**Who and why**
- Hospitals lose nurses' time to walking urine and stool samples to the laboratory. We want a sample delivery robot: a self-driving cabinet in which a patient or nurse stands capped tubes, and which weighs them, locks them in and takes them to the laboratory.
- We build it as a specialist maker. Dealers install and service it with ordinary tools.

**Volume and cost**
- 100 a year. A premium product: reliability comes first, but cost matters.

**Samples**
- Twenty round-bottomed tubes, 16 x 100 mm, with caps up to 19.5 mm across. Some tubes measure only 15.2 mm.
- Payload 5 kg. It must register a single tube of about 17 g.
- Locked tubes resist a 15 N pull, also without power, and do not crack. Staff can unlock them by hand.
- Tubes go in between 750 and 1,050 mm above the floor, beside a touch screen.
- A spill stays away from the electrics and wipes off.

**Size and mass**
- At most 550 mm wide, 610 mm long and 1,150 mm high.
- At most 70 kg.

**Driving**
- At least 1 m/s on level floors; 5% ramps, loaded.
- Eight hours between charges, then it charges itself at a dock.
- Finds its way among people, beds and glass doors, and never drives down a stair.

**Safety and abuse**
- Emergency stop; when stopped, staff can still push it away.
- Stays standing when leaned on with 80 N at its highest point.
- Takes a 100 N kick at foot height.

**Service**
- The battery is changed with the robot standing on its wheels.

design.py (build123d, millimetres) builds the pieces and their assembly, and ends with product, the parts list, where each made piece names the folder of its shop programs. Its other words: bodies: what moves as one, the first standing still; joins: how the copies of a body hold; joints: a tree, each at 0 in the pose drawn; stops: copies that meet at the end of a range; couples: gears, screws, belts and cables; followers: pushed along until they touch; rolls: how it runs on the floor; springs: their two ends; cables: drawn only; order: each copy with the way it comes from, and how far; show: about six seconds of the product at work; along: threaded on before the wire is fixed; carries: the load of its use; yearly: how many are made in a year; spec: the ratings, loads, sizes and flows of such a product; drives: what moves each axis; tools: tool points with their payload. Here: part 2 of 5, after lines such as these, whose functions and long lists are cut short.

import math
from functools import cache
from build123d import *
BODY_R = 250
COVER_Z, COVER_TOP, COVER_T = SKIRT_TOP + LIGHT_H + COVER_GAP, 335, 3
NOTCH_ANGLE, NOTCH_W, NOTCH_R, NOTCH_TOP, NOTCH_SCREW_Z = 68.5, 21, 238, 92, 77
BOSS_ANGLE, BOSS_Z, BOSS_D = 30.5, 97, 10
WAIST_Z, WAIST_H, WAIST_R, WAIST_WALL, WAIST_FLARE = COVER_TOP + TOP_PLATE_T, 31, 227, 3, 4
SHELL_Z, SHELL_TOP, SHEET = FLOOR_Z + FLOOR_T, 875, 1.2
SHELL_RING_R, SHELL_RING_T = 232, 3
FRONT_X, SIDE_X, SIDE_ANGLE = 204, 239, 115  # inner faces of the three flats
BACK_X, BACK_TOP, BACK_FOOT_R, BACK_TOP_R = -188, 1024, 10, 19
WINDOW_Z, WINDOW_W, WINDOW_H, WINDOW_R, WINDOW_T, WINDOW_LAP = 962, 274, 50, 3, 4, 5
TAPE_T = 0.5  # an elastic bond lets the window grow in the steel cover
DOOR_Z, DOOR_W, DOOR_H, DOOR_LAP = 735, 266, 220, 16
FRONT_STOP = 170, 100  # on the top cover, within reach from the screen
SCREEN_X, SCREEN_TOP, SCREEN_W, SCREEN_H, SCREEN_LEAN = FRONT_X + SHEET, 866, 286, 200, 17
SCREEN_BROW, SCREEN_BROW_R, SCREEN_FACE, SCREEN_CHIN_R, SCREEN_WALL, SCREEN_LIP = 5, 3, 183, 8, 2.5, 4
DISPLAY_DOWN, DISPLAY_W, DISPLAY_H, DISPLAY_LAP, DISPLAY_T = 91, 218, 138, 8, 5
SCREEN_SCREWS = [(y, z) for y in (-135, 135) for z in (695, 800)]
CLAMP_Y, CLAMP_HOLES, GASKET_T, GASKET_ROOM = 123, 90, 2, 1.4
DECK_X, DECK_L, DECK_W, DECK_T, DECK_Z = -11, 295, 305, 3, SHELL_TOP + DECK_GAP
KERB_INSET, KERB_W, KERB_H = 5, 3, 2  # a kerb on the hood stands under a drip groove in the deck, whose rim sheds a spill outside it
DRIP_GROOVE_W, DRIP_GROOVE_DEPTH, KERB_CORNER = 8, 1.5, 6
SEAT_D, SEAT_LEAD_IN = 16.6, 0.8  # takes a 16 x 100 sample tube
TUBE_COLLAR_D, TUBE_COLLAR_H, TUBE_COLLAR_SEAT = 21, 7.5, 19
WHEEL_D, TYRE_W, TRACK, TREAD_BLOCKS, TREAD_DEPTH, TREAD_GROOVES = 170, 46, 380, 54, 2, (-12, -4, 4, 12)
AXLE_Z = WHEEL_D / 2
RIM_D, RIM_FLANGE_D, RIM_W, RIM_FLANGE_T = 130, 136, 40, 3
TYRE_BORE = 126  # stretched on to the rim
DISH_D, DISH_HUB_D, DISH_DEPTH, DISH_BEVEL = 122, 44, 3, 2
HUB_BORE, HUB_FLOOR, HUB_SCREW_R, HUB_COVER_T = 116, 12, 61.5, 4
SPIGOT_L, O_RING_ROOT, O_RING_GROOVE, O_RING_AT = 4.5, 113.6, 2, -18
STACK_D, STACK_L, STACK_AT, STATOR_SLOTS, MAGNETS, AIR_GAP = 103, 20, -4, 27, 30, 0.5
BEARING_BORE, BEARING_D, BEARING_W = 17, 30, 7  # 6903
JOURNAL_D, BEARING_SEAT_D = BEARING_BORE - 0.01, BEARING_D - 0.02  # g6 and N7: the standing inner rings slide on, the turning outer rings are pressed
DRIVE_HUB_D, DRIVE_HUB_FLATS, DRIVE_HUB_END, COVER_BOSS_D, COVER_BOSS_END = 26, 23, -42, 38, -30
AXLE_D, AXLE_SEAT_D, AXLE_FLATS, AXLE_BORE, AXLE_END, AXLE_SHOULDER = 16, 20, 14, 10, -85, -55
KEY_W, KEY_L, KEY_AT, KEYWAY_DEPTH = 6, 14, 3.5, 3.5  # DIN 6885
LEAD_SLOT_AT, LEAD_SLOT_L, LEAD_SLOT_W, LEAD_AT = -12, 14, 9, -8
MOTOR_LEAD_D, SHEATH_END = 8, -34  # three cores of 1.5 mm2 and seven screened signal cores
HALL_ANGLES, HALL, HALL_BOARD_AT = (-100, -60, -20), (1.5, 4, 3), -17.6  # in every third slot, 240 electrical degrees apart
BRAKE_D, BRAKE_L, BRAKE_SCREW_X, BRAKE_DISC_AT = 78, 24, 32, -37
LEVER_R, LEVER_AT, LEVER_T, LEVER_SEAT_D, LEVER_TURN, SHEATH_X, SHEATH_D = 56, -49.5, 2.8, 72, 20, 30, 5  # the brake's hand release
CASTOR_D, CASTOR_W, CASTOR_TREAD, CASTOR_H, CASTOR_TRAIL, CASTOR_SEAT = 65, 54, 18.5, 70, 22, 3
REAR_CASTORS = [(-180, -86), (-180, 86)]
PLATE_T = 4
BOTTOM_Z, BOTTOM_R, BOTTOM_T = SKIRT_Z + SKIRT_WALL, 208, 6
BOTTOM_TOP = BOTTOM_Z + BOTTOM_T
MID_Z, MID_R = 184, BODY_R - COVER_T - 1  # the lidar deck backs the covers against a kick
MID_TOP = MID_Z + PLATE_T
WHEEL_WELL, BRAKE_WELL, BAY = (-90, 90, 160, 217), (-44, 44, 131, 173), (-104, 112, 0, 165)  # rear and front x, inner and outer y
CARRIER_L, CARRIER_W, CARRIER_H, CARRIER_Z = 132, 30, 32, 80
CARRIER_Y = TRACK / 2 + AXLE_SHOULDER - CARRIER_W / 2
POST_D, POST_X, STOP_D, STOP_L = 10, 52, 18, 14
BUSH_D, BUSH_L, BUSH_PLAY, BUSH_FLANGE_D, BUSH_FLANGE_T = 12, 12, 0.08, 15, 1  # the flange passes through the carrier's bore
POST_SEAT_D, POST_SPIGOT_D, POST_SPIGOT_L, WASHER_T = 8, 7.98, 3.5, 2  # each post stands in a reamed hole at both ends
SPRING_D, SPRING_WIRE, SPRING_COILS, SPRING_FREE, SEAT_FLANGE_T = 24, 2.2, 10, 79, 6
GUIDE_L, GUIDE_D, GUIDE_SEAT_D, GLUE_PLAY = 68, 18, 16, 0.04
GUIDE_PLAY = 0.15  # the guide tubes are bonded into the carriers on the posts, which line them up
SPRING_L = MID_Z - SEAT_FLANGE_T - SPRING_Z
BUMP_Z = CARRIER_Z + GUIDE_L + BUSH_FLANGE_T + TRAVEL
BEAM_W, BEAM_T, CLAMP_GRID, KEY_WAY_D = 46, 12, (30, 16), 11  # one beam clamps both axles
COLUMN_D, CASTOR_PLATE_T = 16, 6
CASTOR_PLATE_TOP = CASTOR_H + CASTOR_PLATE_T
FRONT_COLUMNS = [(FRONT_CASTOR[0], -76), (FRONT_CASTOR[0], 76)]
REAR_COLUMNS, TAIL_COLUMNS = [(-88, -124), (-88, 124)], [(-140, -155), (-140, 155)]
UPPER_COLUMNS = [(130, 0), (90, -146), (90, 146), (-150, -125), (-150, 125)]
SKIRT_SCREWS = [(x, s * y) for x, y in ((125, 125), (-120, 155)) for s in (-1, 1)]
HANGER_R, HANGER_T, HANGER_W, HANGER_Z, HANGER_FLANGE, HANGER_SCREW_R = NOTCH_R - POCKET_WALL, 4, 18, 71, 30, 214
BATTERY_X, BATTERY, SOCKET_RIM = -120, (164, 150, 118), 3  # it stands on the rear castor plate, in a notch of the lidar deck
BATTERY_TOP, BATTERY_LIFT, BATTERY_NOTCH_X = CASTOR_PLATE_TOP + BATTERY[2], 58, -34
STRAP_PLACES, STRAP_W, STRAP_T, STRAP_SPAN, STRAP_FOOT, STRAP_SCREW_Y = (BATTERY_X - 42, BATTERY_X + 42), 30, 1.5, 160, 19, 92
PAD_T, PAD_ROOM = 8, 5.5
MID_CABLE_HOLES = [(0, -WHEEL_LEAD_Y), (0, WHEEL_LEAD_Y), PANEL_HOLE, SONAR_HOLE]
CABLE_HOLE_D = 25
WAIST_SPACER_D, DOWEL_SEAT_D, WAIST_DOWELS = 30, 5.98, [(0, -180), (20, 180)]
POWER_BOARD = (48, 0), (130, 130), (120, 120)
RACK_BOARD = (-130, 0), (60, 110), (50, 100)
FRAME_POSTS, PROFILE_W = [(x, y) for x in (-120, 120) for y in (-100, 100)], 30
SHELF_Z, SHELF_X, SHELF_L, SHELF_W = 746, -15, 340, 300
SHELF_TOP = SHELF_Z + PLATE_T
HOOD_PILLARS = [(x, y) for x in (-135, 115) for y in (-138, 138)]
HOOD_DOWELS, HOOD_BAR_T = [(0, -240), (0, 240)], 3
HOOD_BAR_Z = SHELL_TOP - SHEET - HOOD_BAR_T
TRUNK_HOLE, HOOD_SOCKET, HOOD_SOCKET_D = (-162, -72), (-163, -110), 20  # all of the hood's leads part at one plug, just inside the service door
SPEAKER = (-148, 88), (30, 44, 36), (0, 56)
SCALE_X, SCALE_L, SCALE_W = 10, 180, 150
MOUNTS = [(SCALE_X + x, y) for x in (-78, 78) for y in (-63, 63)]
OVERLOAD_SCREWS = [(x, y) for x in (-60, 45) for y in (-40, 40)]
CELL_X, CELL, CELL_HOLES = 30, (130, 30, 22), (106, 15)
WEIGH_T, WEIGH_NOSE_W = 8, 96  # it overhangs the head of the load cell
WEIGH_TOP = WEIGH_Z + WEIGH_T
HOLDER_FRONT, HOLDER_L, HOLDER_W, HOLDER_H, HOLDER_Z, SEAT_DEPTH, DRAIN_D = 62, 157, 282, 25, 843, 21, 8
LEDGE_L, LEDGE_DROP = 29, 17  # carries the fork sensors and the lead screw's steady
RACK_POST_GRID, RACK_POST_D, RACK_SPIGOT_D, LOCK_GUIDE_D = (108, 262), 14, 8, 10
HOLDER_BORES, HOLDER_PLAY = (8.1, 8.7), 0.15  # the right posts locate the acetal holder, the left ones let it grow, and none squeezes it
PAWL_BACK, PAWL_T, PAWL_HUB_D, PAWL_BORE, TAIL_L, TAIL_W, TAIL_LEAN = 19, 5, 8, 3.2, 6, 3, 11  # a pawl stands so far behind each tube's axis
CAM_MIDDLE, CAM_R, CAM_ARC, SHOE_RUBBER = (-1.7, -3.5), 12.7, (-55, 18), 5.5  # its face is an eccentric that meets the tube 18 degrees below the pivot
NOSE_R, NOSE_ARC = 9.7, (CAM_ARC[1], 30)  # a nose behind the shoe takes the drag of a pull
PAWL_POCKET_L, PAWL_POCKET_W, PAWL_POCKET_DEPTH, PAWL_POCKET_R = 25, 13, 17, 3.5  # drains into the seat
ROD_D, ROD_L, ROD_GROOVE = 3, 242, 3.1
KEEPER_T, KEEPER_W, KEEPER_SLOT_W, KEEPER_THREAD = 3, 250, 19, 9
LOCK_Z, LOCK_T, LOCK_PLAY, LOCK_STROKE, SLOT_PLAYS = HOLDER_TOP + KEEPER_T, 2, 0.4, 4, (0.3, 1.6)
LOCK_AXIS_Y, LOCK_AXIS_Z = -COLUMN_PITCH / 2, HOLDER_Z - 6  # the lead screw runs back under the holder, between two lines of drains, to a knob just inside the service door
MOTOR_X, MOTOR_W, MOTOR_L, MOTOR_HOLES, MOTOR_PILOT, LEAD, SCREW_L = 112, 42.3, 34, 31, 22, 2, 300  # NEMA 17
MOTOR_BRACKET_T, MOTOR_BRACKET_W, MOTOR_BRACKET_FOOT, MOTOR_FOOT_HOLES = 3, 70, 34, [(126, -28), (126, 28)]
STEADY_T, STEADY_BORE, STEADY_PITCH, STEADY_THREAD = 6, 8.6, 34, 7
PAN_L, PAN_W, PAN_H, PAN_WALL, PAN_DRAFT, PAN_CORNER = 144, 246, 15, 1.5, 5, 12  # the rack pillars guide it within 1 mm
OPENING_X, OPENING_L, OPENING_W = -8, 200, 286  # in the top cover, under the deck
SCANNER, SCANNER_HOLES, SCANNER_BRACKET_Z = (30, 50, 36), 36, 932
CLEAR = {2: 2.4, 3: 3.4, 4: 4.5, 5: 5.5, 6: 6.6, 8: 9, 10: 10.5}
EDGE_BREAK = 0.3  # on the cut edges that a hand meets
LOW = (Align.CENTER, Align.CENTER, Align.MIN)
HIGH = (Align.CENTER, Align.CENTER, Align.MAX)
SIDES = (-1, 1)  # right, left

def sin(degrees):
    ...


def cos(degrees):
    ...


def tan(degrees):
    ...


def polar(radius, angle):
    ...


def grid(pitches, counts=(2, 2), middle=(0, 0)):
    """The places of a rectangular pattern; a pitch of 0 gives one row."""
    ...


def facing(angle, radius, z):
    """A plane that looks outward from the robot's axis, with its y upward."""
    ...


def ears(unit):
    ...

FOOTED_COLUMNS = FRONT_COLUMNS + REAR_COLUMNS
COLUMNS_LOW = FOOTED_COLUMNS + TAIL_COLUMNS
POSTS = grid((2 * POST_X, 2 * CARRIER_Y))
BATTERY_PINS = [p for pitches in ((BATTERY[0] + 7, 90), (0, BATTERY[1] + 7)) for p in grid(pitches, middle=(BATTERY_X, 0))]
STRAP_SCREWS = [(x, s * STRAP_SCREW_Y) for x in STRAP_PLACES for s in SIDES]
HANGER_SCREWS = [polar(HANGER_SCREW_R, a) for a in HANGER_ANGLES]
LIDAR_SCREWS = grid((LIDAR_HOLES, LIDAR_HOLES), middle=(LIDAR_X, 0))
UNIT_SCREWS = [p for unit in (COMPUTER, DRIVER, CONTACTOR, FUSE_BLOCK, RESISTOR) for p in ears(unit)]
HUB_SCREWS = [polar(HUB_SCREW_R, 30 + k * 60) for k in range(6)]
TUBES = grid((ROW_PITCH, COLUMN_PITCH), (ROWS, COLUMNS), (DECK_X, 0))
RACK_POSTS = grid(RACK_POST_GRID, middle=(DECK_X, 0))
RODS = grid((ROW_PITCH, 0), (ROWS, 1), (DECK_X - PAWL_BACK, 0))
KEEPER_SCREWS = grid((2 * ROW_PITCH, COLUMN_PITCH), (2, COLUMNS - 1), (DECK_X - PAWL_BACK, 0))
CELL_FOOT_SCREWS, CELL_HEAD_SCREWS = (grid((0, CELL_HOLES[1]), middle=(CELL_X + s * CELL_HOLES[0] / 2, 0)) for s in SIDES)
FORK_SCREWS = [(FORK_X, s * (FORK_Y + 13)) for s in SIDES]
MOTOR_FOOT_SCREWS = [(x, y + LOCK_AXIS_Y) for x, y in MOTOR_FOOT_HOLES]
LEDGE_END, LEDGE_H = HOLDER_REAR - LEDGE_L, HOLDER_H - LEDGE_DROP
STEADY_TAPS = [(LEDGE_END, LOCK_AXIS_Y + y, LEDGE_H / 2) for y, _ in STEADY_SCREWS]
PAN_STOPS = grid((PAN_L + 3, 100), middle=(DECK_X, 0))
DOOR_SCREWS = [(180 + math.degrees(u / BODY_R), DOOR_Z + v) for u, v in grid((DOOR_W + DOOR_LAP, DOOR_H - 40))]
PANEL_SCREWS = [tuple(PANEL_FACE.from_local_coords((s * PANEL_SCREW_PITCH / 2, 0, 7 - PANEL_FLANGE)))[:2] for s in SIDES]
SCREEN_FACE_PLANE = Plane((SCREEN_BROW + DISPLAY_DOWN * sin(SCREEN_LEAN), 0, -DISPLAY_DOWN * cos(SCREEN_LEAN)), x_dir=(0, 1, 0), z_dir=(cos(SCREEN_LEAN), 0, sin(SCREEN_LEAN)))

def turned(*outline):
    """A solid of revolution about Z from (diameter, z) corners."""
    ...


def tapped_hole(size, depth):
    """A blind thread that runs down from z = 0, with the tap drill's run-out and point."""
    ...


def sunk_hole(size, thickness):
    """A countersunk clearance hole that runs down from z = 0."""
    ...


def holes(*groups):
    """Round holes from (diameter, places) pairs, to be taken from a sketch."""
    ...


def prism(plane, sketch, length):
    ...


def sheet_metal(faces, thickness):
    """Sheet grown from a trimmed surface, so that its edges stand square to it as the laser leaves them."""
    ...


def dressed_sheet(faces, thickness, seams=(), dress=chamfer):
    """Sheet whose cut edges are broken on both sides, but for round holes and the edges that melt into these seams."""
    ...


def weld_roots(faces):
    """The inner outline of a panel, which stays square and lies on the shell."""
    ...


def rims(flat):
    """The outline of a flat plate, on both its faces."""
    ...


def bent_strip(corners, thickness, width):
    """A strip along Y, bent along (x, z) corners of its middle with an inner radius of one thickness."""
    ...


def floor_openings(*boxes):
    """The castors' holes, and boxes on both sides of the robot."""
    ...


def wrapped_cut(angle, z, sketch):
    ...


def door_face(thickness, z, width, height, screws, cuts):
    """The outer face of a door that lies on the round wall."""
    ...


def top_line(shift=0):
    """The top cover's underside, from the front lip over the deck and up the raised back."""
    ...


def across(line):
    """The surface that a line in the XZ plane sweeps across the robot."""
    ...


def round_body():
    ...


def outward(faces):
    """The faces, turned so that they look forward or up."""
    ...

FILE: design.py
@cache
def top_cover_face():
    with BuildPart() as plan:
        add(round_body())
        for side in SIDES:
            split(bisect_by=facing(side * SIDE_ANGLE, SIDE_X + SHEET, 0), keep=Keep.BOTTOM)
        with BuildSketch(facing(0, BACK_X + 5, WINDOW_Z)):
            RectangleRounded(WINDOW_W, WINDOW_H, WINDOW_R)
        extrude(amount=-10, mode=Mode.SUBTRACT)
        with BuildSketch(Plane.XY.offset(SHELL_TOP - 5)):
            with Locations((OPENING_X, 0)):
                RectangleRounded(OPENING_L, OPENING_W, 8)
            add(holes((11, HOOD_PILLARS), (22.4, [FRONT_STOP])))
        extrude(amount=10, mode=Mode.SUBTRACT)
    return outward([(face & plan.part).faces()[0] for face in across(top_line()).faces()])


def make_top_cover():
    faces = top_cover_face()
    lip, deck, back, cap = faces[:2], faces[2:3], faces[3:6], faces[6:]
    bend_lines = [edge for bend in sheet_metal(faces, SHEET).faces().filter_by(GeomType.CYLINDER) for edge in bend.edges().filter_by(Axis.Y)]
    with BuildPart() as cover:
        for stretch in (lip, deck, back, cap):
            add(dressed_sheet(stretch, SHEET, weld_roots(lip + deck + cap) + bend_lines))
    return cover.part


HOOD_BAR_HOLES = [(0, y) for _, y in HOOD_PILLARS[:2]]


def make_hood_bar():
    with BuildPart() as bar:
        with BuildSketch():
            RectangleRounded(24, math.dist(*HOOD_BAR_HOLES) + 24, 4)
        extrude(amount=HOOD_BAR_T)
        with Locations(*[(*p, HOOD_BAR_T) for p in HOOD_BAR_HOLES]):
            add(sunk_hole(4, HOOD_BAR_T), mode=Mode.SUBTRACT)
    return bar.part


def make_shell_ring():
    with BuildPart() as ring:
        with BuildSketch():
            Circle(BODY_R - SHEET - 0.1)
            add(holes((2 * SHELL_RING_R, [(0, 0)]), (6.6, HOOD_DOWELS)), mode=Mode.SUBTRACT)
        extrude(amount=SHELL_RING_T)
    return ring.part


@cache
def service_door_face():
    slots = [wrapped_cut(180 + side * a, SHELF_TOP + 20, SlotOverall(44, 3, rotation=90)) for side in SIDES for a in range(13, 24, 2)]  # sound and air
    return door_face(SHEET, DOOR_Z, DOOR_W + 2 * DOOR_LAP, DOOR_H + 2 * DOOR_LAP, DOOR_SCREWS, slots)


def make_service_door():
    return dressed_sheet(service_door_face(), -SHEET)


def make_window():
    with BuildPart() as window:
        with BuildSketch():
            RectangleRounded(WINDOW_W - 0.4, WINDOW_H - 0.4, WINDOW_R)
        extrude(amount=-WINDOW_T)
        with BuildSketch(Plane.XY.offset(-SHEET - TAPE_T)):
            RectangleRounded(WINDOW_W + 2 * WINDOW_LAP, WINDOW_H + 2 * WINDOW_LAP, WINDOW_R + WINDOW_LAP)
        extrude(amount=SHEET + TAPE_T - WINDOW_T)
    return window.part


def make_window_tape():
    with BuildPart() as tape:
        with BuildSketch():
            RectangleRounded(WINDOW_W + 2 * WINDOW_LAP, WINDOW_H + 2 * WINDOW_LAP, WINDOW_R + WINDOW_LAP)
            RectangleRounded(WINDOW_W, WINDOW_H, WINDOW_R, mode=Mode.SUBTRACT)
        extrude(amount=TAPE_T)
    return tape.part


CLAMP_DEPTH = SCREEN_WALL + GASKET_ROOM + DISPLAY_T
CLAMP_SCREWS = grid((2 * CLAMP_Y, CLAMP_HOLES), middle=(0, -8))


def make_screen_housing():
    """The origin lies on the front panel, at the middle of the housing's upper edge."""
    chin = (SCREEN_BROW + SCREEN_FACE * sin(SCREEN_LEAN), -SCREEN_FACE * cos(SCREEN_LEAN))
    with BuildPart() as wedge:
        with BuildSketch(Plane.XZ) as profile:
            Polygon((0, 0), (0, -SCREEN_H), chin, (SCREEN_BROW, 0), align=None)
            fillet(profile.vertices().sort_by(Axis.X)[-1], SCREEN_CHIN_R)
        extrude(amount=SCREEN_W / 2, both=True)
    with BuildPart() as housing:
        add(wedge.part)
        offset(amount=-SCREEN_WALL, openings=housing.faces().sort_by(Axis.X)[0], kind=Kind.INTERSECTION)
        with BuildSketch(Plane.YZ):
            add(holes((11, [(y, z - SCREEN_TOP) for y, z in SCREEN_SCREWS])))
        extrude(amount=SCREEN_H / 2)
        add(wedge.part, mode=Mode.INTERSECT)
        fillet(housing.edges().filter_by(Axis.Y).group_by(Axis.Z)[-1].sort_by(Axis.X)[-1], SCREEN_BROW_R)
        with BuildSketch(Plane.XZ) as lip:  # along the lower edge
            with Locations((0, -SCREEN_H)):
                Rectangle(SCREEN_LIP, SCREEN_LIP, align=(Align.MIN, Align.CENTER))
            fillet(lip.vertices().group_by(Axis.Y)[0].sort_by(Axis.X)[-1], 1.5)
        extrude(amount=SCREEN_W / 2, both=True)
        with BuildSketch(Plane.YZ):
            add(holes((5, [(y, z - SCREEN_TOP) for y, z in SCREEN_SCREWS])))
        extrude(amount=10, mode=Mode.SUBTRACT)
        with BuildSketch(SCREEN_FACE_PLANE.offset(-1)):
            add(holes((7, CLAMP_SCREWS)))
        extrude(amount=1 - CLAMP_DEPTH)
        with BuildSketch(SCREEN_FACE_PLANE.offset(-1)):  # a rib locates the display
            RectangleRounded(DISPLAY_W + 2 * DISPLAY_LAP + 4, DISPLAY_H + 2 * DISPLAY_LAP + 4, 2)
            Rectangle(DISPLAY_W + 2 * DISPLAY_LAP + 0.6, DISPLAY_H + 2 * DISPLAY_LAP + 0.6, mode=Mode.SUBTRACT)
        extrude(amount=-DISPLAY_T)
        with BuildSketch(SCREEN_FACE_PLANE.offset(-1.5)):
            add(holes((2.3, CLAMP_SCREWS)))
        extrude(amount=-CLAMP_DEPTH, mode=Mode.SUBTRACT)
        with BuildSketch(SCREEN_FACE_PLANE):
            RectangleRounded(DISPLAY_W, DISPLAY_H, 1.5)
        extrude(amount=-SCREEN_WALL, mode=Mode.SUBTRACT)
    return housing.part


def make_display_gasket():
    with BuildPart() as gasket:
        with BuildSketch():
            RectangleRounded(DISPLAY_W + 2 * DISPLAY_LAP, DISPLAY_H + 2 * DISPLAY_LAP, 2)
            RectangleRounded(DISPLAY_W + 1, DISPLAY_H + 1, 2, mode=Mode.SUBTRACT)
        extrude(amount=GASKET_T)
    return gasket.part


def make_display_clamp():
    with BuildPart() as clamp:
        with BuildSketch():
            with Locations((-3.5, 0)):
                RectangleRounded(17, CLAMP_HOLES + 16, 3)
            add(holes((3.2, grid((0, CLAMP_HOLES)))), mode=Mode.SUBTRACT)
        extrude(amount=2)
    return clamp.part


KERB_SPAN = [size - 2 * KERB_INSET - KERB_W for size in (DECK_L, DECK_W)]


def kerb_band(width):
    """A band of this width along the kerb's middle line."""
    with BuildSketch() as band:
        with Locations((DECK_X, 0)):
            RectangleRounded(*[size + width for size in KERB_SPAN], KERB_CORNER + width / 2)
            RectangleRounded(*[size - width for size in KERB_SPAN], KERB_CORNER - width / 2, mode=Mode.SUBTRACT)
    return band.sketch


def make_spill_kerb():
    return prism(Plane.XY, kerb_band(KERB_W), KERB_H)


def make_deck():
    with BuildPart() as deck:
        with BuildSketch():
            with Locations((DECK_X, 0)):
                RectangleRounded(DECK_L, DECK_W, 2)
            add(holes((TUBE_COLLAR_SEAT, TUBES)), mode=Mode.SUBTRACT)
        extrude(amount=DECK_T)
        chamfer(rims(deck), EDGE_BREAK)
        add(prism(Plane.XY, kerb_band(DRIP_GROOVE_W), DRIP_GROOVE_DEPTH), mode=Mode.SUBTRACT)
        with Locations(*[(*p, DECK_T) for p in RACK_POSTS]):
            add(sunk_hole(4, DECK_T), mode=Mode.SUBTRACT)
    return deck.part


COLLAR_SHANK, COLLAR_NECK_D, COLLAR_NECK_L, COLLAR_BARB_D = 6, TUBE_COLLAR_SEAT - 0.1, DECK_T + 0.2, TUBE_COLLAR_SEAT + 0.6  # a barb snaps under the deck


def make_tube_collar():
    return turned((SEAT_D, -COLLAR_SHANK), (COLLAR_NECK_D - 0.5, -COLLAR_SHANK), (COLLAR_BARB_D, -COLLAR_NECK_L - 0.6), (COLLAR_BARB_D, -COLLAR_NECK_L), (COLLAR_NECK_D, -COLLAR_NECK_L),
                  (COLLAR_NECK_D, 0), (TUBE_COLLAR_D, 0), (TUBE_COLLAR_D, TUBE_COLLAR_H - 0.4),
                  (TUBE_COLLAR_D - 0.8, TUBE_COLLAR_H), (SEAT_D + 2 * SEAT_LEAD_IN, TUBE_COLLAR_H), (SEAT_D, TUBE_COLLAR_H - SEAT_LEAD_IN))


# ================================================================ hub motor; Z runs outward along the axle, Y upward
def make_tyre():
    edge, flange = TYRE_W / 2, RIM_W / 2
    with BuildPart() as tyre:
        with BuildSketch(Plane.XZ) as section:
            Polygon((TYRE_BORE / 2, -flange), (RIM_FLANGE_D / 2 + 0.2, -flange), (RIM_FLANGE_D / 2 + 0.2, -edge), (WHEEL_D / 2, -edge),
                    (WHEEL_D / 2, edge), (RIM_FLANGE_D / 2 + 0.2, edge), (RIM_FLANGE_D / 2 + 0.2, flange), (TYRE_BORE / 2, flange), align=None)
            fillet(section.vertices().group_by(Axis.X)[-1], 7)
            with Locations(*[(WHEEL_D / 2, z) for z in TREAD_GROOVES]):
                Rectangle(2 * TREAD_DEPTH, 1.6, mode=Mode.SUBTRACT)
            with Locations((WHEEL_D / 2 - 10, edge), (WHEEL_D / 2 - 10, -edge)):
                Rectangle(1, 1, mode=Mode.SUBTRACT)  # line on the side wall
        revolve(axis=Axis.Z)
        for row, (start, end) in enumerate(zip((-edge, *TREAD_GROOVES), (*TREAD_GROOVES, edge))):  # the rows of blocks are staggered
            with BuildSketch(Plane.XY.offset(start)):
                with PolarLocations(WHEEL_D / 2, TREAD_BLOCKS, start_angle=1 + row * 180 / TREAD_BLOCKS):
                    Rectangle(2 * TREAD_DEPTH + 0.6, 2.2)
            extrude(amount=end - start, mode=Mode.SUBTRACT)
    return tyre.part


SHELL_END = RIM_W / 2 + RIM_FLANGE_T
MAGNET_END = STACK_AT + STACK_L / 2 + 1
BEARING_RELIEF_D, HUB_RELIEF, MAGNET_SHOULDER_D, HUB_THREAD = 25, 1.5, 110, 8


def make_hub_shell():
    mouth, seat = -RIM_W / 2, HUB_FLOOR + BEARING_W
    with BuildPart() as shell:
        add(turned((0, SHELL_END), (RIM_FLANGE_D - 1, SHELL_END), (RIM_FLANGE_D, SHELL_END - 0.5), (RIM_FLANGE_D, -mouth), (RIM_D, -mouth), (RIM_D, mouth + 0.8), (RIM_D - 1.6, mouth),
                   (HUB_BORE + 1.6, mouth), (HUB_BORE, mouth + 0.8), (HUB_BORE, MAGNET_END), (MAGNET_SHOULDER_D, MAGNET_END), (MAGNET_SHOULDER_D, HUB_FLOOR),
                   (BEARING_D + 1, HUB_FLOOR), (BEARING_SEAT_D, HUB_FLOOR + 0.5), (BEARING_SEAT_D, seat), (BEARING_RELIEF_D, seat), (BEARING_RELIEF_D, seat + HUB_RELIEF), (0, seat + HUB_RELIEF)))
        with BuildSketch(Plane.XY.offset(SHELL_END)):
            Circle(DISH_D / 2)
            Circle(DISH_HUB_D / 2, mode=Mode.SUBTRACT)
        extrude(amount=-DISH_DEPTH, mode=Mode.SUBTRACT)
        chamfer(shell.edges().group_by(Axis.Z)[-1].sort_by(SortBy.RADIUS)[1], DISH_BEVEL)
        with Locations(*[Location((*p, mouth), (180, 0, 0)) for p in HUB_SCREWS]):
            add(tapped_hole(3, HUB_THREAD), mode=Mode.SUBTRACT)
    return shell.part


COVER_BACK = -RIM_W / 2 - HUB_COVER_T
SPIGOT_D, DRIVE_FLAT_L = HUB_BORE - 0.06, 10


def make_hub_cover():
    face, seat = -RIM_W / 2, -RIM_W / 2 - BEARING_W
    tip, groove = face + SPIGOT_L, (O_RING_AT - O_RING_GROOVE / 2, O_RING_AT + O_RING_GROOVE / 2)
    with BuildPart() as cover:
        add(turned((AXLE_D + 2, DRIVE_HUB_END), (DRIVE_HUB_D - 1, DRIVE_HUB_END), (DRIVE_HUB_D, DRIVE_HUB_END + 0.5), (DRIVE_HUB_D, COVER_BOSS_END), (COVER_BOSS_D, COVER_BOSS_END),
                   (COVER_BOSS_D, COVER_BACK), (RIM_FLANGE_D - 1, COVER_BACK), (RIM_FLANGE_D, COVER_BACK + 0.5), (RIM_FLANGE_D, face),
                   (SPIGOT_D, face), (SPIGOT_D, groove[0]), (O_RING_ROOT, groove[0]),
                   (O_RING_ROOT, groove[1]), (SPIGOT_D, groove[1]), (SPIGOT_D, tip - 0.5), (SPIGOT_D - 1, tip), (MAGNET_SHOULDER_D - 1, tip), (MAGNET_SHOULDER_D - 1, face),
                   (BEARING_D + 1, face), (BEARING_SEAT_D, face - 0.5), (BEARING_SEAT_D, seat), (BEARING_RELIEF_D, seat), (BEARING_RELIEF_D, seat - 1), (AXLE_D + 2, seat - 1)))
        with Locations(*[(0, s * (DRIVE_HUB_FLATS / 2 + 2), DRIVE_HUB_END) for s in SIDES]):
            Box(DRIVE_HUB_D, 4, DRIVE_FLAT_L, align=LOW, mode=Mode.SUBTRACT)  # flats drive the brake disc
        with BuildSketch(Plane.XY.offset(face)):
            add(holes((CLEAR[3], HUB_SCREWS)))
        extrude(amount=-HUB_COVER_T, mode=Mode.SUBTRACT)
    return cover.part


AXLE_TIP, AXLE_BORE_END, FLAT_RUN_OUT, FLAT_R = HUB_FLOOR + BEARING_W, -7, 5, 4.5
AXLE_COLLAR = (-RIM_W / 2, HUB_FLOOR - 0.2)


def make_axle():
    inner, seat = AXLE_COLLAR[0] - BEARING_W, AXLE_SEAT_D - GLUE_PLAY
    with BuildPart() as axle:
        add(turned((AXLE_BORE, AXLE_END), (AXLE_D - 1, AXLE_END), (AXLE_D, AXLE_END + 0.5), (AXLE_D, inner - 0.5), (JOURNAL_D, inner), (JOURNAL_D, AXLE_COLLAR[0]),
                   (seat, AXLE_COLLAR[0]), (seat, AXLE_COLLAR[1] - 0.4), (seat - 0.8, AXLE_COLLAR[1]), (JOURNAL_D, AXLE_COLLAR[1]), (JOURNAL_D, AXLE_TIP - 0.5),
                   (BEARING_BORE - 1, AXLE_TIP), (0, AXLE_TIP), (0, AXLE_BORE_END + AXLE_BORE / 2 / tan(70)), (AXLE_BORE, AXLE_BORE_END)))
        with BuildSketch(Plane.YZ):
            with Locations(*[(s * (AXLE_FLATS / 2 + 5), AXLE_SHOULDER + FLAT_RUN_OUT) for s in SIDES]):
                RectangleRounded(10, 60, FLAT_R, align=(Align.CENTER, Align.MAX))
        extrude(amount=AXLE_D, both=True, mode=Mode.SUBTRACT)
        with BuildSketch(Plane.YZ.offset(AXLE_SEAT_D / 2)):
            with Locations((0, KEY_AT)):
                SlotOverall(KEY_L, KEY_W, rotation=90)
        extrude(amount=-KEYWAY_DEPTH, mode=Mode.SUBTRACT)
        with BuildSketch(Plane.YZ):
            with Locations((0, LEAD_SLOT_AT)):
                SlotOverall(LEAD_SLOT_L, LEAD_SLOT_W, rotation=90)  # the leads come out of the bore here
        extrude(amount=AXLE_SEAT_D, mode=Mode.SUBTRACT)
    return axle.part


def make_lead_grommet():
    with BuildPart() as liner:
        with BuildSketch(Plane.YZ.offset(AXLE_SEAT_D / 4)):
            with Locations((0, LEAD_SLOT_AT)):
                SlotOverall(LEAD_SLOT_L + 0.3, LEAD_SLOT_W + 0.3, rotation=90)
                SlotOverall(LEAD_SLOT_L - 2.4, LEAD_SLOT_W - 2.4, rotation=90, mode=Mode.SUBTRACT)
        extrude(amount=AXLE_SEAT_D / 4 + 0.5)
    return liner.part


def make_axle_plug():
    return turned((MOTOR_LEAD_D, AXLE_END - 1), (AXLE_FLATS - 1, AXLE_END - 1), (AXLE_FLATS - 1, AXLE_END), (AXLE_BORE + 0.3, AXLE_END), (AXLE_BORE + 0.3, AXLE_END + 8), (MOTOR_LEAD_D, AXLE_END + 8))


def make_stator_key():
    with BuildPart() as key:
        with BuildSketch(Plane.YZ.offset(AXLE_SEAT_D / 2 - KEYWAY_DEPTH)):
            with Locations((0, KEY_AT)):
                SlotOverall(KEY_L, KEY_W, rotation=90)
        extrude(amount=KEY_W)
    return key.part


YOKE_D, TOOTH_W, SHOE_T = 66, 4.4, 2.5
STACK_BACK, ENCODER_T, ENCODER_SOCKET_X = STACK_AT - STACK_L / 2, 1.6, 22
HALL_PLACES = [Location((*polar(STACK_D / 2 - 0.2 - HALL[0], a), STACK_BACK), (0, 0, a)) for a in HALL_ANGLES]


def make_stator_stack():
    with BuildPart() as stack:
        with BuildSketch(Plane.XY.offset(STACK_AT)):
            Circle(STACK_D / 2)
            Circle(STACK_D / 2 - SHOE_T, mode=Mode.SUBTRACT)
            with PolarLocations(STACK_D / 2 - 1, STATOR_SLOTS, start_angle=180 / STATOR_SLOTS):
                Rectangle(6, 2, mode=Mode.SUBTRACT)
            with PolarLocations(YOKE_D / 2 - 1, STATOR_SLOTS):
                Rectangle((STACK_D - YOKE_D) / 2, TOOTH_W, align=(Align.MIN, Align.CENTER))
            Circle(YOKE_D / 2)
            Circle(YOKE_D / 2 - 5, mode=Mode.SUBTRACT)
        extrude(amount=STACK_L / 2, both=True)
        add(turned((AXLE_SEAT_D, KEY_AT - KEY_L / 2), (32, KEY_AT - KEY_L / 2), (32, 1), (YOKE_D - 9, 1), (YOKE_D - 9, 4), (32, 4), (32, KEY_AT + KEY_L / 2), (AXLE_SEAT_D, KEY_AT + KEY_L / 2)))
        Box(AXLE_SEAT_D / 2 + 2.8, KEY_W, 30, align=(Align.MIN, Align.CENTER, Align.CENTER), mode=Mode.SUBTRACT)
        with Locations(*HALL_PLACES):
            Box(HALL[0] + 1, HALL[1] + 0.1, HALL[2] + 1, align=(Align.MIN, Align.CENTER, Align.MIN), mode=Mode.SUBTRACT)  # notches in the slots' mouths
    return stack.part


def make_stator_windings():
    with BuildPart() as coil:
        with BuildSketch(Plane.YZ.offset(YOKE_D / 2 + 1.5)):
            with Locations((0, STACK_AT)):
                RectangleRounded(7.8, STACK_L + 7, 3)
                Rectangle(TOOTH_W + 0.1, STACK_L + 0.1, mode=Mode.SUBTRACT)
        extrude(amount=(STACK_D - YOKE_D) / 2 - SHOE_T - 2)
    with BuildPart() as windings:
        with PolarLocations(0, STATOR_SLOTS):
            add(coil.part)
    return windings.part


def make_encoder_board():
    with BuildPart() as board:
        add(turned((40, STACK_BACK), (YOKE_D - 1, STACK_BACK), (YOKE_D - 1, STACK_BACK - ENCODER_T), (40, STACK_BACK - ENCODER_T)))
        with Locations((0, 24, STACK_BACK - ENCODER_T)):
            Box(4, 4, 1.4, align=HIGH)  # reading head, over the pole ring
        with Locations((ENCODER_SOCKET_X, 0, STACK_BACK)):
            Box(4, 12, 2.7, align=(Align.MIN, Align.CENTER, Align.MIN))  # socket for the signal cores
    return board.part


def make_hall_board():  # its sensors lie at the air gap and read the rotor's own magnets
    first, middle, last = HALL_ANGLES
    with BuildPart() as board:
        with BuildSketch(Plane.XY.offset(HALL_BOARD_AT)):
            Circle(STACK_D / 2 - 0.3)
            Circle(29, mode=Mode.SUBTRACT)
            Polygon((0, 0), polar(STACK_D, first - 5), polar(STACK_D, middle), polar(STACK_D, last + 5), align=None, mode=Mode.INTERSECT)
        extrude(amount=-0.8)
        with Locations(Location((*polar(31, middle), HALL_BOARD_AT), (0, 0, middle))):
            Box(2.5, 10, STACK_BACK - ENCODER_T - HALL_BOARD_AT, align=LOW)  # plugs into the encoder board
        with Locations(*HALL_PLACES):
            Box(*HALL, align=(Align.MIN, Align.CENTER, Align.MIN))
            Box(0.5, 3, STACK_BACK - HALL_BOARD_AT, align=(Align.MIN, Align.CENTER, Align.MAX))
    return board.part


def make_pole_ring():
    return turned((42, -RIM_W / 2), (54, -RIM_W / 2), (54, 2 - RIM_W / 2), (42, 2 - RIM_W / 2))


def make_magnet_ring():
    bore = STACK_D / 2 + AIR_GAP
    with BuildPart() as ring:
        with BuildSketch(Plane.XY.offset(STACK_AT)):
            Circle(HUB_BORE / 2 - 0.04)
            Circle(bore, mode=Mode.SUBTRACT)
            with PolarLocations(bore, MAGNETS):
                Rectangle(6, 1, mode=Mode.SUBTRACT)
        extrude(amount=MAGNET_END - STACK_AT, both=True)
    return ring.part


def make_hub_seal():
    with BuildPart() as seal:
        Torus(113 / 2 + 0.75, 0.75)
    return seal.part


def make_bearing_inner():
    return turned((BEARING_BORE, 0), (21.2, 0), (21.2, BEARING_W), (BEARING_BORE, BEARING_W))


def make_bearing_outer():
    return turned((21.4, 0.3), (26, 0.3), (26, 0), (BEARING_D - 0.6, 0), (BEARING_D, 0.3), (BEARING_D, BEARING_W - 0.3), (BEARING_D - 0.6, BEARING_W), (26, BEARING_W), (26, BEARING_W - 0.3), (21.4, BEARING_W - 0.3))


def make_brake_body():
    end, low, high = AXLE_SHOULDER + BRAKE_L, BRAKE_DISC_AT - 3, BRAKE_DISC_AT + 3
    groove = LEVER_AT - LEVER_T / 2 - 0.1, LEVER_AT + LEVER_T / 2 + 0.1
    with BuildPart() as brake:
        add(turned((20, AXLE_SHOULDER), (BRAKE_D, AXLE_SHOULDER), (BRAKE_D, groove[0]), (LEVER_SEAT_D, groove[0]), (LEVER_SEAT_D, groove[1]), (BRAKE_D, groove[1]),
                   (BRAKE_D, low - 3.4), (BRAKE_D - 4, low - 3.4), (BRAKE_D - 4, low - 3), (BRAKE_D, low - 3), (BRAKE_D, end),
                   (30, end), (30, high), (66, high), (66, low), (30, low), (30, low - 4), (20, low - 4)))
        with Locations(*[(s * SHEATH_X, LEVER_R + 5, AXLE_SHOULDER) for s in SIDES]):  # a stop for the cable's sheath on each side
            Box(6, 45, groove[0] - AXLE_SHOULDER, align=(Align.CENTER, Align.MAX, Align.MIN))
            Box(6, 10, 10, align=(Align.CENTER, Align.MAX, Align.MIN))
        with Locations(Location((0, LEVER_R, LEVER_AT), (0, 90, 0))):
            Cylinder(SHEATH_D / 2 + 0.1, BRAKE_D, mode=Mode.SUBTRACT)
        with Locations(*[Location((s * BRAKE_SCREW_X, 0, AXLE_SHOULDER), (180, 0, 0)) for s in SIDES]):
            add(tapped_hole(5, 7.5), mode=Mode.SUBTRACT)
    return brake.part


LEVER_W = 10


def make_brake_lever():  # turned either way, it lifts the armature on three balls, and the brake's springs bring it back
    with BuildPart() as lever:
        with BuildSketch(Plane.XY.offset(LEVER_AT)):
            Circle(BRAKE_D / 2)
            with Locations((0, LEVER_R / 2)):
                SlotCenterToCenter(LEVER_R, LEVER_W, rotation=90)
            Circle(LEVER_SEAT_D / 2 + 0.05, mode=Mode.SUBTRACT)
        extrude(amount=LEVER_T / 2, both=True)
    return lever.part


def make_brake_disc():
    with BuildPart() as disc:
        with BuildSketch() as bore:
            Circle(DRIVE_HUB_D / 2 + 0.05)
            Rectangle(2 * DRIVE_HUB_D, DRIVE_HUB_FLATS + 0.1, mode=Mode.INTERSECT)
        with BuildSketch(Plane.XY.offset(BRAKE_DISC_AT)) as lining:
            Circle(32)
            add(bore.sketch, mode=Mode.SUBTRACT)
        extrude(lining.sketch, amount=2.85, both=True)
    return disc.part


# ================================================================ suspension
CHANNEL_W, CHANNEL_TOP = AXLE_D + 0.2, AXLE_Z + AXLE_FLATS / 2 - CARRIER_Z
CLAMP_HOLE_PLACES, CLAMP_THREAD, BUSH_LEAD_IN = grid(CLAMP_GRID), 13, 0.4
BEAM_SCREWS = [p for s in SIDES for p in grid(CLAMP_GRID, middle=(0, s * CARRIER_Y))]


def make_wheel_carrier():
    mouth = GUIDE_SEAT_D + 2 * BUSH_LEAD_IN
    with BuildPart() as carrier:
        Box(CARRIER_L, CARRIER_W, CARRIER_H, align=LOW)
        Box(CHANNEL_W, CARRIER_W, CHANNEL_TOP, align=LOW, mode=Mode.SUBTRACT)
        with GridLocations(2 * POST_X, 0, 2, 1):
            add(turned((0, 0), (mouth, 0), (GUIDE_SEAT_D, BUSH_LEAD_IN), (GUIDE_SEAT_D, CARRIER_H - BUSH_LEAD_IN), (mouth, CARRIER_H), (0, CARRIER_H)), mode=Mode.SUBTRACT)
        with Locations(*[Location((*p, 0), (180, 0, 0)) for p in CLAMP_HOLE_PLACES]):
            add(tapped_hole(5, CLAMP_THREAD), mode=Mode.SUBTRACT)
        with Locations(*[Location((s * BRAKE_SCREW_X, 0, AXLE_Z - CARRIER_Z), (90, 0, 0)) for s in SIDES]):
            Cylinder(CLEAR[5] / 2, CARRIER_W, mode=Mode.SUBTRACT)
    return carrier.part


def make_guide_tube():
    mouth, seat = BUSH_D + 2 * BUSH_LEAD_IN, GUIDE_SEAT_D - GUIDE_PLAY
    return turned((mouth, 0), (seat - 1, 0), (seat, 0.5), (seat, CARRIER_H), (GUIDE_D, CARRIER_H), (GUIDE_D, GUIDE_L), (mouth, GUIDE_L), (BUSH_D, GUIDE_L - BUSH_LEAD_IN), (BUSH_D, BUSH_LEAD_IN))

def plate(length, width, corner, thickness, *groups):
    with BuildPart() as flat:
        with BuildSketch():
            RectangleRounded(length, width, corner)
            add(holes(*groups), mode=Mode.SUBTRACT)
        extrude(amount=thickness)
    return flat.part


def make_axle_beam():  # takes the moment of the overhung tyres off the bushes, and lets both wheels hold the robot upright
    return plate(BEAM_W, 2 * CARRIER_Y + CARRIER_W - 1, 3, BEAM_T, (CLEAR[5], BEAM_SCREWS))


def pillar(diameter, length, size, depth):
    """A round standoff with a blind thread in each end."""
    with BuildPart() as bar:
        Cylinder(diameter / 2, length, align=LOW)
        chamfer(bar.edges().filter_by(GeomType.CIRCLE), 0.5)
        with Locations((0, 0, length), Location((0, 0, 0), (180, 0, 0))):
            add(tapped_hole(size, depth), mode=Mode.SUBTRACT)
    return bar.part


def sleeve(diameter, length, bore):
    with BuildPart() as bar:
        Cylinder(diameter / 2, length, align=LOW)
        chamfer(bar.edges().filter_by(GeomType.CIRCLE), 0.5)
        Cylinder(bore / 2, length, align=LOW, mode=Mode.SUBTRACT)
    return bar.part


# diameter, length, thread and its depth, or diameter, length and bore
LOWER_COLUMN = COLUMN_D, MID_Z - CASTOR_PLATE_TOP, 6, 15
UPPER_COLUMN = COLUMN_D, COVER_TOP - MID_TOP, 6, 14
HOOD_PILLAR = COLUMN_D, HOOD_BAR_Z - SHELF_TOP, 4, 11
CASTOR_SPACER = COLUMN_D, CASTOR_H - BOTTOM_TOP, CLEAR[6]
WAIST_SPACER = WAIST_SPACER_D, WAIST_H, 8
RACK_PILLAR = RACK_POST_D, HOLDER_Z - WEIGH_TOP, CLEAR[4]


POST_L, POST_THREAD = MID_Z - BOTTOM_TOP, 12


def make_guide_post():
    foot = [(POST_SPIGOT_D - 0.8, -POST_SPIGOT_L), (POST_SPIGOT_D, 0.4 - POST_SPIGOT_L), (POST_SPIGOT_D, 0), (POST_D - 0.6, 0), (POST_D, 0.3)]
    with BuildPart() as post:
        add(turned((0, -POST_SPIGOT_L), *foot, *[(d, POST_L - z) for d, z in reversed(foot)], (0, POST_L + POST_SPIGOT_L)))
        with Locations((0, 0, POST_L + POST_SPIGOT_L), Location((0, 0, -POST_SPIGOT_L), (180, 0, 0))):
            add(tapped_hole(5, POST_THREAD), mode=Mode.SUBTRACT)
    return post.part


def make_lower_column():
    return pillar(*LOWER_COLUMN)


def make_upper_column():
    return pillar(*UPPER_COLUMN)


def make_hood_pillar():
    return pillar(*HOOD_PILLAR)


def make_castor_spacer():
    return sleeve(*CASTOR_SPACER)


def make_waist_spacer():
    return sleeve(*WAIST_SPACER)


def make_rack_pillar():
    return sleeve(*RACK_PILLAR)


SEAT_L, SEAT_BORE = MID_Z - BUMP_Z - STOP_L, 10.2


def make_spring_seat():
    return turned((SEAT_BORE, 0), (STOP_D - 1.5, 0), (STOP_D - 0.5, 0.5), (STOP_D - 0.5, SEAT_L - SEAT_FLANGE_T), (SPRING_D + 2, SEAT_L - SEAT_FLANGE_T), (SPRING_D + 2, SEAT_L), (SEAT_BORE, SEAT_L))


def tube(diameter, bore, length):
    return turned((bore, 0), (diameter, 0), (diameter, length), (bore, length))


def make_wheel_spring():
    return tube(SPRING_D, SPRING_D - 2 * SPRING_WIRE, SPRING_L)


def make_travel_stop():
    return tube(STOP_D - 1, POST_D - 0.3, STOP_L)


def make_guide_bush():
    bore, tip = POST_D + BUSH_PLAY, BUSH_FLANGE_T - BUSH_L
    return turned((bore, tip), (BUSH_D - 0.9, tip), (BUSH_D, tip + 0.8), (BUSH_D, 0), (BUSH_FLANGE_D, 0), (BUSH_FLANGE_D, BUSH_FLANGE_T), (bore, BUSH_FLANGE_T))


# ================================================================ castors; the origin is the stem's seat, the wheels trail toward +X
CASTOR_AXLE = (CASTOR_TRAIL, 0, CASTOR_D / 2 - CASTOR_H)


def make_castor_stem():
    with BuildPart() as stem:
        Cylinder(5, 15, align=LOW)
        chamfer(stem.edges().sort_by(Axis.Z)[-1], 1)
        with BuildSketch():
            RegularPolygon(8, 6, major_radius=False)
        extrude(amount=-CASTOR_SEAT)
        Cylinder(4, CASTOR_SEAT + 27, align=HIGH)
    return stem.part


def make_castor_hood():
    gap = CASTOR_W - 2 * CASTOR_TREAD
    with BuildPart() as hood:
        with BuildSketch(Plane.XZ):
            with Locations((CASTOR_AXLE[0], CASTOR_AXLE[2])):
                Circle(CASTOR_D / 2 + 3)
                Rectangle(3 * CASTOR_D, 3 * CASTOR_D, rotation=35, align=(Align.CENTER, Align.MAX), mode=Mode.SUBTRACT)
        extrude(amount=CASTOR_W / 2 - 0.5, both=True)
        with Locations((0, 0, -CASTOR_SEAT - 0.2)):
            Cylinder(gap / 2 + 1.5, CASTOR_D / 2, align=HIGH)
        with Locations(Location(CASTOR_AXLE, (90, 0, 0))):
            Cylinder(CASTOR_D * 0.3, gap)
            with Locations(*[(0, 0, s * (CASTOR_W + gap) / 4) for s in SIDES]):
                Cylinder(CASTOR_D / 2 + 1, CASTOR_TREAD, mode=Mode.SUBTRACT)
            Cylinder(3, CASTOR_W - 8)
        Cylinder(4.1, CASTOR_SEAT + 27.2, align=HIGH, mode=Mode.SUBTRACT)
    return hood.part


def make_castor_wheel():
    with BuildPart() as wheel:
        with Locations((0, 0, CASTOR_W / 2)):
            Cylinder(CASTOR_D / 2, CASTOR_TREAD - 0.3, align=HIGH)
            fillet(wheel.edges().filter_by(GeomType.CIRCLE), 2.5)
        Cylinder(3.1, CASTOR_W - 7.8, mode=Mode.SUBTRACT)
    return wheel.part


# ================================================================ chassis plates and brackets
def make_bottom_plate():
    with BuildPart() as bottom:
        with BuildSketch():
            Circle(BOTTOM_R)
            add(floor_openings(WHEEL_WELL, BRAKE_WELL), mode=Mode.SUBTRACT)
            with Locations((BOTTOM_R, 0)):
                Circle(54, mode=Mode.SUBTRACT)
            with Locations((REAR_CASTORS[1][0], 0)):
                Rectangle(BOTTOM_R, 2 * REAR_CASTORS[1][1], align=(Align.MAX, Align.CENTER), mode=Mode.SUBTRACT)
            with GridLocations(CLAMP_GRID[0], 2 * CARRIER_Y + CLAMP_GRID[1], 2, 2):
                SlotOverall(2 * CLAMP_GRID[1] + KEY_WAY_D, KEY_WAY_D, rotation=90, mode=Mode.SUBTRACT)  # room for the beam's screws and their key
            add(holes((CLEAR[6], FOOTED_COLUMNS), (POST_SEAT_D, POSTS), (4, SKIRT_SCREWS)), mode=Mode.SUBTRACT)
        extrude(amount=BOTTOM_T)
        chamfer(rims(bottom), EDGE_BREAK)
    return bottom.part


def make_front_castor_plate():
    span = 2 * FRONT_COLUMNS[1][1]
    return plate(50, span + 24, 12, CASTOR_PLATE_T, (CLEAR[6], grid((0, span))), (CLEAR[10], [(0, 0)]))


def make_rear_castor_plate():  # carries the battery too
    left = [(-28, 95), (-73, 95), (-73, 134), (-141, 172), (-190, 108), (-213, 52)]
    with BuildPart() as bridge:
        with BuildSketch() as outline:
            Polygon(*left, *[(x, -y) for x, y in reversed(left)], align=None)
            fillet(outline.vertices(), 11)
            add(holes((CLEAR[6], REAR_COLUMNS + TAIL_COLUMNS), (CLEAR[10], REAR_CASTORS), (DOWEL_SEAT_D, BATTERY_PINS)), mode=Mode.SUBTRACT)
        extrude(amount=CASTOR_PLATE_T)
    return bridge.part


MID_TAPS = [(4, UNIT_SCREWS + STRAP_SCREWS + PANEL_SCREWS), (3, ears(POWER_BOARD))]


def make_lidar_deck():
    with BuildPart() as deck:
        with BuildSketch():
            Circle(MID_R)
            with Locations((BATTERY_NOTCH_X, 0)):
                RectangleRounded(MID_R, STRAP_SPAN, 6, align=(Align.MAX, Align.CENTER), mode=Mode.SUBTRACT)
            add(holes((CLEAR[6], COLUMNS_LOW + UPPER_COLUMNS), (POST_SEAT_D, POSTS), (CLEAR[4], HANGER_SCREWS), (CLEAR[3], LIDAR_SCREWS), (CABLE_HOLE_D, MID_CABLE_HOLES), *MID_TAPS), mode=Mode.SUBTRACT)
        extrude(amount=PLATE_T)
    return deck.part


HANGER_LINE = [(HANGER_R - HANGER_T / 2, HANGER_Z), (HANGER_R - HANGER_T / 2, MID_Z - HANGER_T / 2), (HANGER_R - HANGER_FLANGE, MID_Z - HANGER_T / 2)]


def make_skirt_hanger():
    upright, flange = HANGER_LINE[1]
    with BuildPart() as hanger:
        add(bent_strip(HANGER_LINE, HANGER_T, HANGER_W))
        with Locations((HANGER_SCREW_R, 0, flange), *[facing(0, upright, z).location for z in (NOTCH_SCREW_Z, BOSS_Z)]):
            Cylinder(2, 2 * HANGER_T, mode=Mode.SUBTRACT)
    return hanger.part


STRAP_H = BATTERY_TOP + PAD_ROOM - MID_TOP
STRAP_HALF = [((STRAP_SPAN + STRAP_T) / 2, STRAP_H + STRAP_T / 2), ((STRAP_SPAN + STRAP_T) / 2, STRAP_T / 2), (STRAP_SPAN / 2 + STRAP_FOOT, STRAP_T / 2)]
STRAP_LINE = [(-x, z) for x, z in STRAP_HALF[::-1]] + STRAP_HALF


def make_battery_strap():
    with BuildPart() as strap:
        add(bent_strip(STRAP_LINE, STRAP_T, STRAP_W))
        with GridLocations(2 * STRAP_SCREW_Y, 0, 2, 1):
            Cylinder(CLEAR[4] / 2, 10, mode=Mode.SUBTRACT)
    return strap.part


def make_battery_pad():
    with BuildPart() as pad:
        Box(STRAP_W, BATTERY[1] - 10, PAD_T, align=LOW)
    return pad.part


def profile_outline():
    """30 x 30 aluminium profile with a slot in each side."""
    face = PROFILE_W / 2
    slot = [(4, face), (4, 12.8), (8, 12.8), (8, 10.5), (4.2, 6.5)]
    quarter = [*slot, *[(-x, y) for x, y in reversed(slot)], (1 - face, face), (-face, face - 1)]
    return [(x * cos(a) - y * sin(a), x * sin(a) + y * cos(a)) for a in (0, 90, 180, 270) for x, y in quarter]


FRAME_POST_L, FRAME_THREAD = SHELF_Z - SHELL_Z, 20


def make_frame_post():
    with BuildPart() as post:
        with BuildSketch():
            Polygon(*profile_outline(), align=None)
            Circle(3.4, mode=Mode.SUBTRACT)
        extrude(amount=FRAME_POST_L)
        with Locations((0, 0, 0), (0, 0, FRAME_POST_L)):
            Cylinder(4, 2 * FRAME_THREAD, mode=Mode.SUBTRACT)
    return post.part


def shifted(places, x):
    return [(px - x, py) for px, py in places]


SHELF_TAPS = [(4, shifted(ears(SPEAKER), SHELF_X)), (3, shifted(ears(RACK_BOARD), SHELF_X))]


def make_shelf():
    groups = (CLEAR[8], FRAME_POSTS), (CLEAR[4], HOOD_PILLARS + MOUNTS), (CABLE_HOLE_D, [TRUNK_HOLE]), (HOOD_SOCKET_D + 0.3, [HOOD_SOCKET])
    return plate(SHELF_L, SHELF_W, 25, PLATE_T, *[(d, shifted(places, SHELF_X)) for d, places in groups], *SHELF_TAPS)


SCANNER_X = BACK_X - WINDOW_T - 3 - SCANNER[0] / 2
BRACKET_WEB, BRACKET_SHELF, BRACKET_ROOF = SCANNER_X - SCANNER[0] / 2 - 6, SCANNER_BRACKET_Z - STRAP_T / 2, BACK_TOP - SHEET - STRAP_T / 2
SCANNER_BRACKET_LINE = [(BRACKET_WEB + 20, BRACKET_ROOF), (BRACKET_WEB, BRACKET_ROOF), (BRACKET_WEB, BRACKET_SHELF), (BRACKET_WEB + 33, BRACKET_SHELF)]


def make_scanner_bracket():
    with BuildPart() as bracket:
        add(bent_strip(SCANNER_BRACKET_LINE, STRAP_T, SCANNER[1]))
        with Locations(*[(SCANNER_X, y, BRACKET_SHELF) for _, y in grid((0, SCANNER_HOLES))]):
            Cylinder(CLEAR[3] / 2, 2 * STRAP_T, mode=Mode.SUBTRACT)
    return bracket.part


# ================================================================ scale, rack and lock
SCALE_TAPS = [(5, shifted(OVERLOAD_SCREWS, SCALE_X))]


def make_scale_base():
    return plate(SCALE_L, SCALE_W, 10, PLATE_T, (CLEAR[4], shifted(MOUNTS, SCALE_X)), (CLEAR[6], shifted(CELL_FOOT_SCREWS, SCALE_X)), *SCALE_TAPS)


def make_cell_spacer():
    return plate(24, CELL[1], 2, PLATE_T, (CLEAR[6], grid((0, CELL_HOLES[1]))))


WEIGH_TAPS = [(4, PAN_STOPS + MOTOR_FOOT_SCREWS)]


def make_weighing_plate():
    with BuildPart() as pan:
        with BuildSketch() as outline:
            with Locations((DECK_X, 0)):
                Rectangle(PAN_L + 18, HOLDER_W)
            with Locations((0, LOCK_AXIS_Y)):
                Rectangle(MOTOR_X + MOTOR_BRACKET_FOOT, WEIGH_NOSE_W, align=(Align.MIN, Align.CENTER))
            fillet(outline.vertices(), 6)
            add(holes((CLEAR[4], RACK_POSTS), (CLEAR[6], CELL_HEAD_SCREWS), *WEIGH_TAPS), mode=Mode.SUBTRACT)
        extrude(amount=WEIGH_T)
    return pan.part


POST_BORES = [(bore, RACK_POSTS[k::2]) for k, bore in enumerate(HOLDER_BORES)]


def make_tube_holder():
    with BuildPart() as holder:
        with Locations((HOLDER_FRONT, 0, 0)):
            Box(HOLDER_L, HOLDER_W, HOLDER_H, align=(Align.MAX, Align.CENTER, Align.MIN))
            Box(HOLDER_L + LEDGE_L, HOLDER_W, LEDGE_H, align=(Align.MAX, Align.CENTER, Align.MIN))
        with Locations(*[(*p, HOLDER_H) for p in TUBES]):
            add(turned((0, 0), (SEAT_D + 2 * SEAT_LEAD_IN, 0), (SEAT_D, -SEAT_LEAD_IN), (SEAT_D, -SEAT_DEPTH), (DRAIN_D, -SEAT_DEPTH), (DRAIN_D, -HOLDER_H), (0, -HOLDER_H)), mode=Mode.SUBTRACT)
        with BuildSketch(Plane.XY.offset(HOLDER_H)):
            with Locations(*TUBES):
                RectangleRounded(PAWL_POCKET_L, PAWL_POCKET_W, PAWL_POCKET_R, align=(Align.MAX, Align.CENTER))
        extrude(amount=-PAWL_POCKET_DEPTH, mode=Mode.SUBTRACT)
        with BuildSketch(Plane.XY.offset(HOLDER_H)):
            with Locations(*RODS):
                SlotCenterToCenter(ROD_L, ROD_GROOVE, rotation=90)
        extrude(amount=-ROD_GROOVE, mode=Mode.SUBTRACT)
        with Locations(*[(*p, HOLDER_H) for p in KEEPER_SCREWS]):
            add(tapped_hole(3, KEEPER_THREAD), mode=Mode.SUBTRACT)
        with Locations(*[Location(p, (0, -90, 0)) for p in STEADY_TAPS]):
            add(tapped_hole(3, STEADY_THREAD), mode=Mode.SUBTRACT)
        with BuildSketch():
            add(holes(*POST_BORES, (3, FORK_SCREWS)))
        extrude(amount=HOLDER_H, mode=Mode.SUBTRACT)
    return holder.part


DECK_POST_L, DECK_POST_HEAD, DECK_POST_THREADS = DECK_Z - HOLDER_Z, LOCK_Z + LOCK_T + LOCK_PLAY - HOLDER_Z, (13, 9)


def make_deck_post():  # stands on its pillar, metal on metal; its first shoulder keeps the holder down, and its second the lock plate, which it guides
    step = HOLDER_H + HOLDER_PLAY
    with BuildPart() as post:
        add(turned((0, 0), (RACK_SPIGOT_D - 0.6, 0), (RACK_SPIGOT_D, 0.3), (RACK_SPIGOT_D, step), (LOCK_GUIDE_D, step), (LOCK_GUIDE_D, DECK_POST_HEAD),
                   (RACK_POST_D, DECK_POST_HEAD), (RACK_POST_D, DECK_POST_L), (0, DECK_POST_L)))
        for end, depth in zip((Rot(180, 0, 0), Pos(0, 0, DECK_POST_L)), DECK_POST_THREADS):
            with Locations(end):
                add(tapped_hole(4, depth), mode=Mode.SUBTRACT)
    return post.part


# The lock is drawn shut. A spring lays each pawl on its tube with 3 N; a pull rolls the eccentric further in (it needs a friction of 0.32, and
# the shoe has 0.6 or more) until the tail meets the lock plate. The thick, soft shoe then limits the pinch on a 16 mm tube to 62 N, which is half
# of what cracks its polystyrene; the tube holds to about 45 N, a thin one of 15.2 mm to 18 N, and a harder pull draws it out whole.
# A tube can be pushed in at any time. To open, the plate moves forward and turns all pawls clear of the seats, against 53 N of springs.
# Without power, two turns of the knob behind the service door open it.
def cam_sector(radius, arc=CAM_ARC):
    with BuildSketch() as sector:
        with Locations(CAM_MIDDLE):
            Circle(radius)
            Polygon((0, 0), *[polar(2 * CAM_R, a) for a in arc], align=None, mode=Mode.INTERSECT)
    return sector.sketch


def make_pawl():
    with BuildPart() as pawl:
        with BuildSketch():
            Circle(PAWL_HUB_D / 2)
            add(cam_sector(CAM_R - SHOE_RUBBER))
            add(cam_sector(NOSE_R, NOSE_ARC))
            with Locations(polar(TAIL_L / 2, 90 - TAIL_LEAN)):
                SlotCenterToCenter(TAIL_L, TAIL_W, rotation=90 - TAIL_LEAN)
            Circle(PAWL_BORE / 2, mode=Mode.SUBTRACT)
        extrude(amount=PAWL_T)
    return pawl.part


def make_pawl_shoe():
    with BuildPart() as shoe:
        with BuildSketch():
            add(cam_sector(CAM_R))
            with Locations(CAM_MIDDLE):
                Circle(CAM_R - SHOE_RUBBER, mode=Mode.SUBTRACT)
        extrude(amount=PAWL_T)
    return shoe.part


PAWL_WIRE, PAWL_COIL_D, PAWL_COILS = 0.4, 4.4, (3.2, 5.4)  # where the legs leave each coil, from the pawl's middle
SPRING_BRIDGE = Vector(CAM_MIDDLE) + Vector(polar(6, CAM_ARC[0])) + Vector(polar(PAWL_WIRE / 2, CAM_ARC[0] - 90))
SPRING_HEEL = Vector(PAWL_BACK - PAWL_POCKET_L + PAWL_POCKET_R - math.sqrt((PAWL_POCKET_R - PAWL_WIRE / 2) ** 2 - (PAWL_COILS[1] - PAWL_POCKET_W / 2 + PAWL_POCKET_R) ** 2), -8)


def make_pawl_spring():  # its bridge lies under the pawl, and its two heels on the pocket's back wall
    inner, outer = (Vector(0, 0, z) for z in (PAWL_COILS[0], PAWL_COILS[1]))
    ahead, behind = (Vector(polar(PAWL_COIL_D / 2, a)) for a in (-10, 170))
    legs = [FilletPolyline(ahead - inner, SPRING_BRIDGE - inner, SPRING_BRIDGE + inner, ahead + inner, radius=PAWL_WIRE), *[Line(behind + s * outer, SPRING_HEEL + s * outer) for s in SIDES]]
    with BuildPart() as spring:
        for leg in legs:
            with BuildSketch(Plane(leg @ 0, z_dir=leg % 0)):
                Circle(PAWL_WIRE / 2)
            sweep(path=leg)
        with BuildSketch(Plane.XZ):
            with Locations(*[(PAWL_COIL_D / 2, s * sum(PAWL_COILS) / 2) for s in SIDES]):
                Rectangle(1.3 * PAWL_WIRE, PAWL_COILS[1] - PAWL_COILS[0] + 1.3 * PAWL_WIRE)
        revolve(axis=Axis.Z)
    return spring.part


def make_pawl_rod():
    with BuildPart() as rod:
        Cylinder(ROD_D / 2, ROD_L)
    return rod.part
